**Background**

Empty units in a 19-inch data-centre rack let hot exhaust air flow back into the cold aisle. Operators need a tool-less 1U filler panel: a blank that closes one unit and that a technician can fit or remove by hand from the cold aisle while the rack runs. Panels are sold in packs, 300,000 a year.

**Goals**

- Pass no more than 1 l/s through the panel itself at 20 Pa, and stay in place at 50 Pa.
- Fit with one straight push of at most 40 N at each end.
- Release with a finger force of at most 30 N at each end, with no loose parts. Removal with one hand must also be possible.
- Stay on when either end is pulled by accident with 10 N.
- Survive an 80 N push on the face or on either end.
- Cost no more than 1.60 US dollars, packed, ex works.

**Constraints**

- Rack to EIA-310: unit pitch 44.45 mm, panel 482.6 x 43.65 mm. The holes are 9.5 mm square, in columns 465.1 mm apart; the unit's outer holes are 31.75 mm apart.
- The opening between the rails is 450 to 452 mm, and the rails are 1.5 to 3 mm thick.
- Panels or equipment in the neighbouring units must not have to move.
- Rack doors leave 35 mm in front of the rails. Cabling leaves 12 mm behind the rail fronts.
- Air up to 45 °C; flame class UL 94 V-0.
- One person lifts a carton of 100, so 100 panels may weigh at most 18 kg.
- The maker is a plastics moulder. Each mould may have at most one slide, and hand assembly may take 20 seconds a panel, without fixtures.

# The design

**What the rack and the technician ask**

Air pressure hardly loads the panel: 0.483 × 0.0437 m² × 50 Pa is about 1 N. Hands set the strength. I size for 100 N on the face and on each end, above the 80 N asked. The latch has to snap on, grip rails from 1.5 to 3 mm thick, let go under two fingers, and give way to a hard pull without breaking.

**Why the blank is a deep box**

A flat blank about 10 mm deep would use the least resin. But a hook that overlaps the rail by 3.3 mm has to bend that far as it passes. On a spring 10 mm long and 1.9 mm thick, that strains the plastic by 1.5 × 1.9 × 3.3 / 10² = 9%. With about 31 mm from root to hook, the same sum gives 1.0%.

So I use the depth that the door allows. The face stands 31.7 mm in front of the rails, and the tabs reach 9.5 mm behind their fronts. The body is a hollow shell with 2 mm face and side walls, open at the back. Six arched cross ribs and one lengthwise rib, all 1.2 mm thick, stiffen the face. At 100 N in mid-span the bending moment is 100 × 450 / 4 = 11,250 Nmm. The section modulus is about 950 mm³, which gives 12 MPa against a yield near 55 MPa. One long edge carries a broad bevel between the finger pockets.

The depth also gives room for a finger pocket near each end, 30.5 x 28.5 mm at the mouth and 26 mm deep with a closed floor. A handle standing on the face would break the 35 mm limit.

**A release that does not open a slot**

The simplest release is a flexible end on a one-piece panel. It needs a slot at least as wide as its travel: two slots of 3.2 x 40 mm are 256 mm². At 20 Pa air moves at up to 5.8 m/s, so they could pass 1.5 l/s, which is over the limit.

I use a separate sliding cap at each end instead. It runs on a neck that continues from the shell and closes the gap behind it. A finger in the pocket and a thumb on the cap pinch together, so the panel is not pushed sideways.

**The hook stays off the slide**

The hook could sit on the cap itself. But the rail would then push it about 20 mm behind the middle of a guide only 16 mm long. Such a slide binds once friction passes 16 / (2 × 20), about 0.4, and dry plastic can reach that. So the hook hangs on a leaf spring moulded into the panel, and the cap only presses the leaf. Pushing the panel on bends the leaf and leaves the cap still.

The leaf is 1.9 mm thick and 18 mm wide at its root. Its hook has three working faces:

- A curved ramp on the rear bends the leaf on entry and grows flatter as the spring force rises.
- A 30 degree wedge pulls the panel against rails of different thickness.
- A 1 mm tread at 16 degrees holds harder than the wedge, yet still slides off under a strong pull. A square hook would lock when the panel is swung out with one hand.

**Getting 3.2 mm of thumb travel to clear the rail**

The cap's nose starts 0.1 mm from the leaf, so it moves the leaf 3.1 mm. The hook's crest lies 7.4 mm beyond the point of contact and moves about 4.4 mm. That takes it from 3.3 mm behind the rail to 1.1 mm clear.

With a rigid root, the nose would strain the leaf by 1.5 × 1.9 × 3.1 / 23.5² = 1.6%. Two slits in the neck's roof therefore leave a tongue that bends with the leaf. I estimate 11 N at full travel, so the root stress is 11 × 23.5 / (18 × 1.9² / 6) = 24 MPa, or about 1% strain.

Two upright blades on the panel return each cap. Steel springs would do it too, but they add bought parts and handling to a product with a 1.60 dollar limit and 20 seconds of assembly.

**Finding the holes**

Four posts enter the square holes. Their ribs measure 9 mm upright, which leaves 0.5 mm of play, and 6.8 mm along the panel, which leaves 2.7 mm for error in the rails' spacing. The tips taper.

Chamfered end tabs arrive first and centre the panel. They span 448.5 mm, which leaves 1.5 mm in the narrowest opening. A 20 K rise takes about 0.6 mm of that, and a 0.1% scatter in shrinkage takes 0.45 mm.

**One resin, two moulds**

All three pieces are flame-retardant PC/ABS. Polypropylene is cheaper, but a 0.3% scatter in its shrinkage is 1.3 mm over this length, and 20 K adds about 0.9 mm. The end tabs could then jam.

*Panel.* Two-plate mould, parted at the back of the lip. Moulded the usual way, the hooks would need a slide at each end, one more than the maker allows. Instead, the front half of the mould reaches each hook through a window in the neck, which the cap later covers. The mould needs no slide, but the faces that shut off there need 3 degrees of draft. The gate is at the middle of one long edge, so the flow to each end is equal, at about 240 mm.

*End caps.* Both are the same piece, so one mould design makes 600,000 a year. It parts at the sole and has one slide for the open rim and the inner sleeve. The gate is at the foot of the end wall.

There are no bought parts.

**Order of assembly**

1. Let the panel cool lying flat.
2. Push a cap onto each neck from the end, until its barbs snap behind the neck's lugs.
3. Pinch both caps and see that they return.
4. Pack.

**Check against the brief**

- **Panel size:** met, 482.6 x 43.65 mm.
- **Neighbours:** met. The 0.8 mm between panels shrinks to 0.3 mm if two of them use up their post play toward each other.
- **Depth:** met, 31.7 mm in front and 9.5 mm behind.
- **Carton:** met, 100 × 148 g = 14.8 kg. The deep shell and the necks cost resin, and 148 g is more than I would like.
- **Air leakage:** to be tested. I estimate 65 mm² of narrow slots, which at 5.8 m/s pass at most 0.4 l/s.
- **Push to fit:** to be tested; estimate 13 to 27 N an end.
- **Release force:** to be tested, with no margin. I estimate 20 N in normal use, but 30 N with the thumb at the very front of the cap and high friction.
- **Release clearance:** to be tested. The 1.1 mm falls to 0.35 mm if the panel sits fully to that side.
- **No loose parts:** met; barbs hold both caps on the panel.
- **One-handed removal:** to be tested.
- **10 N pull and 50 Pa:** 50 Pa is to be tested; the 10 N pull is missed off-centre, by estimate. I expect a hook to slide off at 13 N or more with the panel centred, but at less if the panel sits away from that hook. In a 452 mm opening the posts allow 1.35 mm of shift, which cuts the overlap from 2.3 to 0.95 mm and the hold to roughly 13 × 0.95 / 2.3 = 5 N. The posts must fit closer along the panel, or the hooks reach further with more cap travel.
- **Rails of 1.5 to 3 mm:** to be tested. With the panel centred, the hook overlaps rails up to 2 mm thick by over 2 mm, but a 3 mm rail by only about 1 mm. A 1.5 mm rail in a 452 mm opening leaves 0.4 mm of play.
- **80 N push:** to be tested. Mid-span stress is low; the necks and cap stops are less certain, and their stress must be worked out before release.
- **45 °C and V-0:** to be tested. The resin is a V-0 grade, but the rating must hold down to 0.9 mm, at the thinnest tips. The leaf may creep on 3 mm rails.
- **Slides:** met, none in the panel's mould and one in the cap's.
- **Assembly in 20 seconds:** to be tested; it is two pushes and a pinch.
- **Cost:** not costed; resin, moulding, assembly and packing must still be priced against the 1.60 dollars. Moulded-in springs, two equal caps, no bought parts and a panel mould without slides all serve it.

design.py (build123d, millimetres) builds the pieces and their assembly, and ends with product, the parts list, where each made piece names the folder of its shop programs. Its other words: bodies: what moves as one, the first standing still; joins: how the copies of a body hold; joints: a tree, each at 0 in the pose drawn; stops: copies that meet at the end of a range; followers: pushed along until they touch; order: each copy with the way it comes from, and how far; show: about six seconds of the product at work; limbs: a latch, tab or flap that bends as part of its piece; yearly: how many are made in a year; spec: the ratings, loads, sizes and flows of such a product; tools: tool points with their payload.

FILE: design.py
"""1U tool-less rack filler panel: a moulding with a sprung hook at each end, and two sliding end caps that press the hooks off the rails."""
from math import cos, radians, tan

from build123d import *


def lean(run, angle):
    return run * tan(radians(angle))


def both_sides(half):
    return [*half, *[(-x, y) for x, y in reversed(half)]]


OUTWARD = (Align.CENTER, Align.MIN)

# Rack 19 1U to EIA-310; in both pieces z = 0 is the front of the rails
LENGTH, UNIT_H, OPENING = 482.6, 43.65, 450
HOLE_SPAN, HOLE_PITCH, SQUARE_HOLE = 465.1, 31.75, 9.5
PLAY, GLIDE, RAIL_PLAY = 0.3, 0.15, 0.75
BETWEEN_RAILS = OPENING / 2 - RAIL_PLAY

# Shell
DEPTH, TAB_H, LIP_H = 41.2, 9.5, 3
FRONT = DEPTH - TAB_H
SHELL_W, SHELL_L, EDGE_R = 42.4, 435, 1.5
WALL, THIN_WALL, ROOT_R, INNER_R, LAND = 2, 1.6, 0.6, 0.8, 0.5
DRAFT, SLIGHT_DRAFT, FINE_DRAFT, SHUT_OFF = 2, 1, 0.5, 3
BEVEL_X, BEVEL_Y, BEVEL_ANGLE, RUN_OUT_ANGLE = -12.5, 174, 28, 31
UNDER_FACE = Plane.XY.offset(FRONT - WALL)

# Finger pockets
POCKET_IN, POCKET_KNEE, POCKET_OUT = 177.5, 190.5, 208
POCKET_W, POCKET_NOSE_W, POCKET_R = 28.5, 16.5, 2
POCKET_DEPTH, POCKET_DRAFT = 26, 2.5  # closed floor

# Ribs
RIB_T, RIB_H, RIB_PITCH, RIB_COUNT = 1.2, 4, 60, 6
RIB_REACH, GUSSET_H, ARCH_W, ARCH_H, ARCH_R = 19.9, 16, 12, 10, 15

# Rear tabs, each backed by two ribs
TAB_X = SHELL_W / 2 - WALL
TAB_TIP_T, TAB_RIB_T, TAB_RIB_W = 1.5, 1.6, 3.2
MID_TAB_L, MID_TAB_SLANT = 9.5, 1
END_TAB_L, END_TAB_SLANT, TAB_LEAD = 14, 2.5, 2

# Ledges that lie on the rails, with their posts
LEDGE_END, LEDGE_W, LEDGE_R = 237.5, 41.4, 1
POST_D, POST_BORE, POST_H, POST_RIB_T, POST_LAND = 5, 2, 5.5, 1.3, 2
POST_UPRIGHT, POST_ALONG = 9, 6.8

# End cap; y = 0 is the foot of its open rim. A pinch slides it in until the gap is shut there
TRAVEL, SOLE_Z = 3.2, LIP_H + 0.4
CAP_Y = SHELL_L / 2 - lean(SOLE_Z, DRAFT) + TRAVEL
CAP_L, CAP_X = LENGTH / 2 - CAP_Y, SHELL_W / 2 - THIN_WALL
RIM = Plane((0, 0, SOLE_Z), x_dir=(1, 0, 0), z_dir=(0, 1, lean(1, SLIGHT_DRAFT)))
CAP_END = Plane((0, CAP_L, SOLE_Z), x_dir=(1, 0, 0), z_dir=(0, 1, lean(1, DRAFT)))
HEEL = Plane((0, CAP_L - WALL / 2, SOLE_Z), z_dir=(0, -1, 1))  # the sleeve's sloped outer end, under the sole
BARB, BARB_T, BARB_ANGLE = 1.3, 1.3, 12
SLEEVE_T, SLEEVE_Y, PRONG_L, PRONG_TOP, NOSE_Z, NOSE_GAP = 1.3, 7.5, 4, 12, 4.5, 0.1

# Neck under each cap: a collar with a lug for each barb, and a hood with the track for the cap's sleeve
COLLAR_END, HOOD_END, TRACK_W = 228.5, 235.9, 22
LUG_L, LUG_RAMP, LUG_TOP, LUG_LEAN = 1, 4, 20, 2.5
KEEPER_X, KEEPER_Y, KEEPER_T = 9, 218, 1.4
COLLAR_X, NECK_Z = CAP_X - BARB - PLAY, FRONT - THIN_WALL - GLIDE
NECK_TOP = Plane((0, CAP_Y, NECK_Z)).rotated((-FINE_DRAFT, 0, 0))

# Leaf spring with its hook: a wedge draws rails of 1.5 to 3 tight, and the tread after it holds until a hard pull cams it off
LEAF_Y, LEAF_T, LEAF_W, LEAF_R, RELIEF_W, RELIEF_L = 224, 1.9, 18, 1, 1.1, 2.9
WEDGE_BITE, WEDGE_DEPTH, WEDGE_ANGLE, TREAD, TREAD_ANGLE = 2.3, 2.65, 30, 1, 16
HOOK_H, RAMP_R, CORE_W, CORE_PITCH, CORE_COUNT = 9, 30, 2, 3.8, 3
LEAF_ROOT, CREST_Y, CREST_Z = NECK_Z - WALL, OPENING / 2 + WEDGE_BITE + TREAD, -WEDGE_DEPTH - lean(TREAD, TREAD_ANGLE)
CATCH = [(LEAF_Y, lean(CREST_Y - TREAD - LEAF_Y, WEDGE_ANGLE) - WEDGE_DEPTH), (CREST_Y - TREAD, -WEDGE_DEPTH), (CREST_Y, CREST_Z)]

# Return springs, two upright blades a cap, drawn as moulded; the cap's pushers stand PRELOAD into them
BLADE_X, BLADE_Y, BLADE_W, BLADE_T, BLADE_TOP = 15.8, 235, 4.4, 1.5, 29.5
PUSHER_Z, PUSHER_T, PRELOAD = 28, 1, 1.2


def bevel(inset):
    """What the bevel takes off the shell, moved in by inset."""
    run_out = BEVEL_Y + lean(UNIT_H, 90 - RUN_OUT_ANGLE)
    with BuildPart() as cut:
        with BuildSketch(Plane.XY.offset(FRONT)):
            Polygon((BEVEL_X, -BEVEL_Y), (BEVEL_X, BEVEL_Y), (BEVEL_X - UNIT_H, run_out), (BEVEL_X - UNIT_H, -run_out), align=None)
            if inset:
                offset(amount=inset / cos(radians(BEVEL_ANGLE)), kind=Kind.INTERSECTION)
        extrude(amount=-FRONT, taper=BEVEL_ANGLE)
    return cut.part


def shell(wall=0, end_wall=0, radius=EDGE_R):
    """The panel's outer form, or the room inside these walls."""
    with BuildPart() as form:
        with BuildSketch():
            Rectangle(SHELL_W - 2 * wall, SHELL_L - 2 * end_wall)
        extrude(amount=FRONT - wall, taper=DRAFT)
        fillet(form.edges().group_by(Axis.Z)[-1].filter_by(Axis.Y), radius)
        ends = form.faces().sort_by(Axis.Y)
        fillet((ends[0].edges() + ends[-1].edges()).filter_by_position(Axis.Z, LIP_H, DEPTH), ROOT_R)
        add(bevel(wall), mode=Mode.SUBTRACT)
    return form.part


def pockets(wall=0):
    """Both finger pockets, or the cups round them."""
    with BuildPart() as cups:
        with BuildSketch(Plane.XY.offset(FRONT)) as mouth:
            Polygon(*both_sides([(POCKET_NOSE_W / 2, POCKET_IN), (POCKET_W / 2, POCKET_KNEE), (POCKET_W / 2, POCKET_OUT)]), align=None)
            fillet(mouth.vertices(), POCKET_R)
            if wall:
                offset(amount=wall)
        extrude(amount=-POCKET_DEPTH - wall, taper=POCKET_DRAFT)
        fillet(cups.edges().group_by(Axis.Z)[0], ROOT_R + wall)
        mirror(about=Plane.XZ)
    return cups.part


def ribs():
    foot, crown = FRONT - WALL - GUSSET_H, FRONT - WALL - ARCH_H
    with BuildPart() as grid:
        # Cross ribs, arched into gussets on the side walls
        with BuildSketch(UNDER_FACE):
            with GridLocations(0, RIB_PITCH, 1, RIB_COUNT):
                Rectangle(2 * RIB_REACH, RIB_T)
        extrude(amount=-GUSSET_H, taper=FINE_DRAFT)
        with BuildSketch(Plane.XZ) as arch:
            Polygon(*both_sides([(RIB_REACH, foot), (ARCH_W / 2, crown)]), align=None)
            fillet(arch.vertices().group_by(Axis.Y)[-1], ARCH_R)
        extrude(amount=SHELL_L / 2, both=True, mode=Mode.SUBTRACT)
        # Lengthwise rib from pocket to pocket
        with BuildSketch(UNDER_FACE):
            Rectangle(RIB_T, 2 * POCKET_IN)
        extrude(amount=-RIB_H, taper=FINE_DRAFT)
        # Narrow ribs that run down the side walls behind the middle tabs
        with BuildSketch(UNDER_FACE):
            with GridLocations(2 * RIB_REACH - TAB_RIB_W - WALL / 2, MID_TAB_L - 2 * MID_TAB_SLANT - TAB_RIB_T, 2, 2):
                Rectangle(TAB_RIB_W + WALL / 2, TAB_RIB_T)
        extrude(amount=WALL - DEPTH, taper=FINE_DRAFT)
        add(bevel(WALL / 2), mode=Mode.SUBTRACT)
    return grid.part


def tab(start, end, start_slant, end_slant):
    tip_x = TAB_X + lean(TAB_H, FINE_DRAFT)
    with BuildPart() as plate:
        with BuildSketch(Plane.XZ):
            Polygon((TAB_X, 0), (tip_x, -TAB_H), (tip_x + TAB_TIP_T, -TAB_H), (TAB_X + WALL, 0), align=None)
        extrude(amount=LENGTH / 2, both=True)
        with BuildSketch(Plane.YZ):
            Polygon((start, 0), (start + start_slant, -TAB_H), (end - end_slant, -TAB_H), (end, 0), align=None)
        extrude(amount=UNIT_H, mode=Mode.INTERSECT)
    return plate.part


def end_tab():
    """A tab that centres the panel in the 450 opening of EIA-310; its chamfer leads it in past the rail's edge."""
    with BuildPart() as guide:
        add(tab(BETWEEN_RAILS - END_TAB_L, BETWEEN_RAILS, END_TAB_SLANT, lean(TAB_H, DRAFT)))
        with BuildSketch(Plane.YX):
            with Locations([(y, RIB_REACH - TAB_RIB_W) for y in (SHELL_L / 2 - THIN_WALL, BETWEEN_RAILS - WALL - PLAY)]):
                Rectangle(WALL, TAB_RIB_W, align=Align.MIN)
        extrude(amount=TAB_H, taper=DRAFT)
        split(bisect_by=Plane((0, BETWEEN_RAILS - lean(TAB_H, DRAFT) - TAB_LEAD, -TAB_H), z_dir=(0, -1, 1)))
    return guide.part


def post():
    """A ribbed pin for a 9.5 square hole of EIA-310: close in the rack's upright, looser along the panel for the rails' spacing."""
    with BuildPart() as pin:
        for size in ((POST_UPRIGHT, POST_RIB_T), (POST_RIB_T, POST_ALONG)):
            with BuildSketch():
                Rectangle(*size)
            extrude(amount=-POST_H, taper=FINE_DRAFT)
        with BuildSketch():
            Circle(POST_D / 2)
        extrude(amount=-POST_H, taper=DRAFT)
        with BuildSketch(Plane.XZ):
            Polygon((0, 0), (0, -POST_H), (POST_D / 4, -POST_H), (POST_UPRIGHT / 2, -POST_LAND), (SQUARE_HOLE / 2, 0), align=None)
        revolve(axis=Axis.Z, mode=Mode.INTERSECT)
    return pin.part


def post_bores():
    with BuildPart() as bores:
        with BuildSketch(Plane.XY.offset(WALL)):
            with GridLocations(HOLE_PITCH, HOLE_SPAN, 2, 2):
                Circle(POST_BORE / 2)
        extrude(amount=THIN_WALL - WALL - POST_H, taper=DRAFT)
    return bores.part


def neck(wall=0, roof=0):
    """The collar and hood at the far end, or the room inside these walls, which opens into the shell and toward the cap."""
    start = SHELL_L / 2 - 2 * WALL - wall
    with BuildPart() as form:
        for half, end, draft in ((COLLAR_X - wall, COLLAR_END - wall, DRAFT), (TRACK_W / 2 + THIN_WALL - wall, LENGTH / 2, SLIGHT_DRAFT)):
            with BuildSketch():
                with Locations((0, start)):
                    Rectangle(2 * half, end - start, align=OUTWARD)
            extrude(amount=FRONT, taper=draft)
        split(bisect_by=NECK_TOP.offset(-roof), keep=Keep.BOTTOM)
        if not wall:
            split(bisect_by=Plane((0, HOOD_END, 0), z_dir=(0, 1, lean(1, SHUT_OFF))), keep=Keep.BOTTOM)
    return form.part


def barb_back(x):
    """A point of the face where barb and lug meet; it is hooked, so that a pull draws them together."""
    return x, BARB_T + lean(CAP_X - x, BARB_ANGLE)


def side_rib(outline, height, angle):
    """A barb or lug that rises from the rails and leans inward by angle, while its hooked face keeps one draft."""
    inward = lean(1, angle)
    with BuildPart() as rib:
        with BuildSketch():
            Polygon(*outline, align=None)
        extrude(amount=height, dir=(-inward, lean(1, SLIGHT_DRAFT) + lean(inward, BARB_ANGLE), 1))
    return rib.part


def leaf_y(z):
    """The leaf's outer face."""
    return LEAF_Y - lean(z - CATCH[0][1], FINE_DRAFT)


def leaf_wide(profile):
    """A side profile, as wide as the leaf, which narrows toward its hook."""
    with BuildPart() as form:
        with BuildSketch(Plane.XZ):
            Polygon(*both_sides([(LEAF_W / 2 - lean(LEAF_ROOT - z, SHUT_OFF), z) for z in (-TAB_H, FRONT)]), align=None)
        extrude(amount=-LENGTH / 2)
        with BuildSketch(Plane.YZ):
            add(profile)
        extrude(amount=LEAF_W, both=True, mode=Mode.INTERSECT)
    return form.part


def window():
    """The opening in the hood above the hook, which the cap covers."""
    with BuildSketch() as profile:
        Polygon((leaf_y(FRONT), FRONT), *CATCH, (CREST_Y + lean(FRONT - CREST_Z, SHUT_OFF), FRONT), align=None)
    with BuildPart() as room:
        add(leaf_wide(profile.sketch))
        # Two round-ended reliefs let a tongue of the roof bend with the leaf
        with BuildSketch(NECK_TOP.offset(-WALL - PLAY)) as relief:
            Rectangle(LEAF_W + 2 * (PLAY + RELIEF_W), RELIEF_L + WALL, align=OUTWARD)
            Rectangle(LEAF_W + 2 * PLAY, RELIEF_L, align=OUTWARD, mode=Mode.SUBTRACT)
            fillet(relief.vertices().group_by(Axis.Y)[0], LAND)
        extrude(amount=2 * WALL, taper=-SHUT_OFF)
    return room.part


def leaf():
    """The leaf spring and its hook, whose ramp grows flatter as the leaf's force rises."""
    root, top = LEAF_ROOT + GLIDE, LEAF_ROOT + WALL / 2
    back, tip = leaf_y(root) - LEAF_T, (leaf_y(-HOOK_H) - LEAF_T + LAND, -HOOK_H)
    with BuildSketch() as profile:
        with BuildLine():
            Polyline(tip, (tip[0] - LAND, -HOOK_H), (back, root), (back - WALL, root), (back - WALL, top), (leaf_y(top), top),
                     *CATCH, (CREST_Y, CREST_Z - LAND))
            RadiusArc((CREST_Y, CREST_Z - LAND), tip, RAMP_R)
        make_face()
        fillet(profile.vertices().sort_by_distance((back, root))[0], LEAF_R)
    with BuildPart() as spring:
        add(leaf_wide(profile.sketch))
        # The ramp is cored out into ribs
        with BuildSketch(Plane.XY.offset(CREST_Z - 2 * LAND)):
            with Locations((0, LEAF_Y)), GridLocations(CORE_PITCH, 0, CORE_COUNT, 1):
                Rectangle(CORE_W, CREST_Y - LEAF_Y, align=OUTWARD)
        extrude(amount=-HOOK_H, taper=-FINE_DRAFT, mode=Mode.SUBTRACT)
    return spring.part


def return_springs():
    with BuildPart() as blades:
        with BuildSketch(Plane.XY.offset(WALL / 2)):
            with Locations((-BLADE_X, BLADE_Y), (BLADE_X, BLADE_Y)):
                Rectangle(BLADE_W, BLADE_T)
        extrude(amount=BLADE_TOP - WALL / 2, taper=FINE_DRAFT)
    return blades.part


def cap_mounts():
    """What keeps the far cap on its neck."""
    root, crest = COLLAR_X - PLAY, CAP_X - GLIDE
    with BuildPart() as mounts:
        # Ramped lugs spread the cap's sides as it goes on, and then stop its barbs
        with Locations((0, CAP_Y)):
            add(side_rib([barb_back(root), barb_back(crest), (crest, BARB_T + LUG_L), (root, BARB_T + LUG_L + LUG_RAMP)], LUG_TOP, LUG_LEAN))
        # Keepers hang over the cap's prongs
        with BuildSketch(Plane.XY.offset(LEAF_ROOT + WALL / 2)):
            with Locations((KEEPER_X, KEEPER_Y)):
                Rectangle(COLLAR_X - THIN_WALL - KEEPER_X + PLAY, KEEPER_T, align=(Align.MIN, Align.CENTER))
        extrude(amount=PRONG_TOP + GLIDE - LEAF_ROOT - WALL / 2, taper=FINE_DRAFT)
        mirror(about=Plane.YZ)
    return mounts.part


def make_panel():
    with BuildPart() as panel:
        # Lip, 1U high, and the ledges that run on under the caps and cover the rails' holes
        with BuildSketch():
            Rectangle(UNIT_H, 2 * BETWEEN_RAILS)
        extrude(amount=LIP_H, taper=FINE_DRAFT)
        with BuildSketch():
            RectangleRounded(LEDGE_W, 2 * LEDGE_END, LEDGE_R)
        extrude(amount=WALL, taper=FINE_DRAFT)
        # Hollow shell with a neck and a latch at each end
        add(shell())
        with PolarLocations(0, 2):
            add(neck())
        add(shell(WALL, THIN_WALL, INNER_R), mode=Mode.SUBTRACT)
        with PolarLocations(0, 2):
            add([neck(THIN_WALL, WALL), window()], mode=Mode.SUBTRACT)
            add([leaf(), cap_mounts()])
            add(return_springs())
        fillet(panel.edges(Select.NEW), ROOT_R)
        # Pockets and ribs
        add([pockets(THIN_WALL), ribs()])
        add(pockets(), mode=Mode.SUBTRACT)
        # Tabs
        with PolarLocations(0, 2):
            add([tab(-MID_TAB_L / 2, MID_TAB_L / 2, MID_TAB_SLANT, MID_TAB_SLANT), end_tab(), end_tab().mirror(Plane.XZ)])
        # Cored posts on the 465.1 x 31.75 hole pattern of EIA-310
        with GridLocations(HOLE_PITCH, HOLE_SPAN, 2, 2):
            add(post())
        add(post_bores(), mode=Mode.SUBTRACT)
    return panel.part


def cap_form(wall=0, end_wall=0, radius=EDGE_R):
    """The cap's outer form, or the room inside these walls; it is drafted both from the front and along the panel."""
    with BuildPart() as form:
        with BuildSketch(Plane.XZ.offset(WALL)):
            grow = lean(WALL, FINE_DRAFT)
            Polygon(*both_sides([(SHELL_W / 2 + grow - wall - lean(z, DRAFT), z) for z in (0, FRONT + grow - wall)]), align=None)
        extrude(amount=-CAP_L - 2 * WALL, taper=FINE_DRAFT)
        split(bisect_by=Plane.XY.offset(SOLE_Z))
        split(bisect_by=RIM)
        split(bisect_by=CAP_END.offset(-end_wall), keep=Keep.BOTTOM)
        rim, sole = form.faces().sort_by(Axis.Y)[0], form.faces().sort_by(Axis.Z)[0]
        fillet([edge for edge in form.edges() if edge not in rim.edges() + sole.edges()], radius)
        if not wall:
            chamfer(form.faces().sort_by(Axis.Y)[0].edges().sort_by(Axis.Z)[1:], LAND)
    return form.part


def sleeve():
    """A tube that slides in the hood's track and shuts it against the air; its sides run on as two prongs."""
    root, nose = CAP_L - WALL / 2, leaf_y(NOSE_Z) + NOSE_GAP - CAP_Y
    top, floor = LEAF_ROOT - GLIDE - lean(HOOD_END - CAP_Y, FINE_DRAFT), PLAY + THIN_WALL
    knee_x, top_x = (TRACK_W / 2 - GLIDE - lean(z, SLIGHT_DRAFT) for z in (SOLE_Z, top))
    crank = CAP_L - WALL - SOLE_Z + floor
    with BuildPart() as bore:
        with BuildSketch(Plane.XZ.offset(-root)):
            Polygon(*both_sides([(top_x - SLEEVE_T + lean(top - z, SLIGHT_DRAFT), z) for z in (0, top - SLEEVE_T)]), align=None)
        extrude(amount=root + PRONG_L, taper=-FINE_DRAFT)
        with BuildSketch(Plane.YZ):
            Polygon((nose + PLAY, -WALL), (nose + PLAY, floor), (crank - WALL / 2, floor + lean(crank - nose, FINE_DRAFT)),
                    (root, SOLE_Z + WALL), (root, -WALL), align=None)
        extrude(amount=TRACK_W, both=True, mode=Mode.SUBTRACT)
    with BuildPart() as tube:
        with BuildSketch(Plane.XZ.offset(-root)):
            Polygon(*both_sides([(knee_x - lean(SOLE_Z, SLIGHT_DRAFT), PLAY), (knee_x, SOLE_Z), (top_x, top)]), align=None)
        extrude(amount=root + PRONG_L, taper=FINE_DRAFT)
        add(bore, mode=Mode.SUBTRACT)
        with BuildSketch(Plane.YZ):
            Polygon((-PRONG_L, PRONG_TOP), (SLEEVE_Y, PRONG_TOP + lean(PRONG_L + SLEEVE_Y, FINE_DRAFT)), (SLEEVE_Y, FRONT), (-PRONG_L, FRONT), align=None)
        extrude(amount=TRACK_W, both=True, mode=Mode.SUBTRACT)
        # Nose that presses the leaf
        with BuildSketch(Plane.XZ.offset(-nose)):
            with Locations((0, floor - WALL / 2)):
                Rectangle(RIB_T, NOSE_Z - floor + WALL / 2, align=OUTWARD)
        extrude(amount=nose - root, taper=-FINE_DRAFT)
        split(bisect_by=HEEL)
    return tube.part


def make_end_cap():
    root, tip = CAP_X + PLAY, CAP_X - BARB
    pusher_y = BLADE_Y + BLADE_T / 2 - lean(PUSHER_Z - WALL / 2, FINE_DRAFT) - PRELOAD - CAP_Y
    with BuildPart() as cap:
        # Barbs down the inside of the rim, which snap behind the collar's lugs
        add(side_rib([(tip, -WALL), (root, -WALL), barb_back(root), barb_back(tip)], FRONT, FINE_DRAFT))
        # Pushers that bend the return springs
        with BuildSketch(Plane.XY.offset(PUSHER_Z)):
            with Locations((BLADE_X, pusher_y)):
                Rectangle(PUSHER_T, CAP_L, align=OUTWARD)
        extrude(amount=FRONT - PUSHER_Z, taper=-FINE_DRAFT)
        mirror(about=Plane.YZ)
        add(cap_form(THIN_WALL / 2, WALL / 2), mode=Mode.INTERSECT)
        add([cap_form() - cap_form(THIN_WALL, WALL, ROOT_R), sleeve()])
    return cap.part


if __name__ == "__main__":
    panel, end_cap = make_panel(), make_end_cap()
    assembly = Compound(children=[
        Location((0, 0, TAB_H)) * panel,  # Panel-1
        Location((0, -CAP_Y, TAB_H), (0, 0, 180)) * end_cap,  # End cap-1
        Location((0, CAP_Y, TAB_H)) * end_cap,  # End cap-2
    ])

ENDS = [("near", "End cap-1", -1), ("far", "End cap-2", 1)]
BLADES = [(f"{end} {side} return spring", cap, way, x) for end, cap, way in ENDS for side, x in (("left", -BLADE_X), ("right", BLADE_X))]
RESIN = {"material": "PC-ABS V0", "finish": "#34353a plastic"}

product = {
    "name": "1U tool-less rack filler panel",
    "yearly": 300000,
    "pieces": {"Panel": {"folder": "panel", **RESIN}, "End cap": {"folder": "end_cap", **RESIN}},
    "bodies": {"panel": ["Panel-1"], **{f"{end} cap": [cap] for end, cap, _ in ENDS}},
    # Each cap snaps in and stays free to slide
    "joins": [[cap, "Panel-1", "snap"] for _, cap, _ in ENDS],
    "joints": [{"name": f"{end} latch", "type": "slide", "on": "panel", "moves": f"{end} cap", "at": [0, way * CAP_Y, TAB_H + SOLE_Z],
                "axis": [0, -way, 0], "range": [0, TRAVEL]} for end, _, way in ENDS],
    "stops": [{"joint": f"{end} latch", "at": at, "between": [cap, "Panel-1"]} for end, cap, _ in ENDS for at in (0, TRAVEL)],
    "limbs": [*[{"name": f"{end} leaf spring", "of": "Panel-1", "at": [0, way * (leaf_y(LEAF_ROOT) - LEAF_T / 2), TAB_H + LEAF_ROOT],
                 "axis": [-way, 0, 0], "range": [0, 8],
                 "box": [[-LEAF_W / 2 - PLAY, way * (LEAF_Y - 2 * LEAF_T), -TAB_H], [LEAF_W / 2 + PLAY, way * (CREST_Y + PLAY), LEAF_ROOT - LEAF_R]]}
                for end, _, way in ENDS],
              *[{"name": name, "of": "Panel-1", "at": [x, way * BLADE_Y, TAB_H + WALL], "axis": [way, 0, 0], "range": [0, 10],
                 "box": [[x - BLADE_W / 2 - PLAY, way * BLADE_Y - BLADE_T, WALL + INNER_R], [x + BLADE_W / 2 + PLAY, way * BLADE_Y + BLADE_T, FRONT]]}
                for name, _, way, x in BLADES]],
    "followers": [{"joint": name, "between": [name, cap], "toward": -1}
                  for name, cap, *_ in [*[(f"{end} leaf spring", cap) for end, cap, _ in ENDS], *BLADES]],
    "order": [{"put": ["Panel-1"]}, *[{"put": [cap], "from": [0, way, 0], "travel": 30} for _, cap, way in ENDS]],
    "show": [{"move": {"near latch": TRAVEL}, "seconds": 1}, {"move": {"near latch": 0}, "seconds": 1},
             {"move": {"near latch": TRAVEL, "far latch": TRAVEL}, "seconds": 2}, {"move": {"near latch": 0, "far latch": 0}, "seconds": 2}],
    "spec": {
        "size": [LENGTH, UNIT_H, DEPTH], "grams": 148,
        # It meets the rails with posts and hooks, and has no ear holes
        "mates": [["Panel-1", "rack 19 1U"]],
        # Both caps are pinched for a straight pull; with one hand, the pinched end swings out and the other hook cams off
        "swap": {"pull": [0, 0, 1], "grip": "Panel-1", "release": "near latch", "tools": False},
        # A full push on the face and on each cap's end, the same on each cap's stops either way, and the pull that cams a hook off
        "loads": [{"on": "Panel-1", "newtons": 100, "way": [0, 0, -1], "at": [0, 0, DEPTH]},
                  *[{"on": cap, "newtons": 100, "way": [0, -way, 0], "at": [0, way * LENGTH / 2, TAB_H + FRONT / 2]} for _, cap, way in ENDS],
                  *[{"joint": f"{end} latch", "newtons": 100} for end, _, _ in ENDS],
                  *[{"on": "Panel-1", "newtons": 50, "way": [0, 0, -1], "at": [0, way * (CREST_Y - TREAD), TAB_H - WEDGE_DEPTH]} for _, _, way in ENDS]],
    },
}
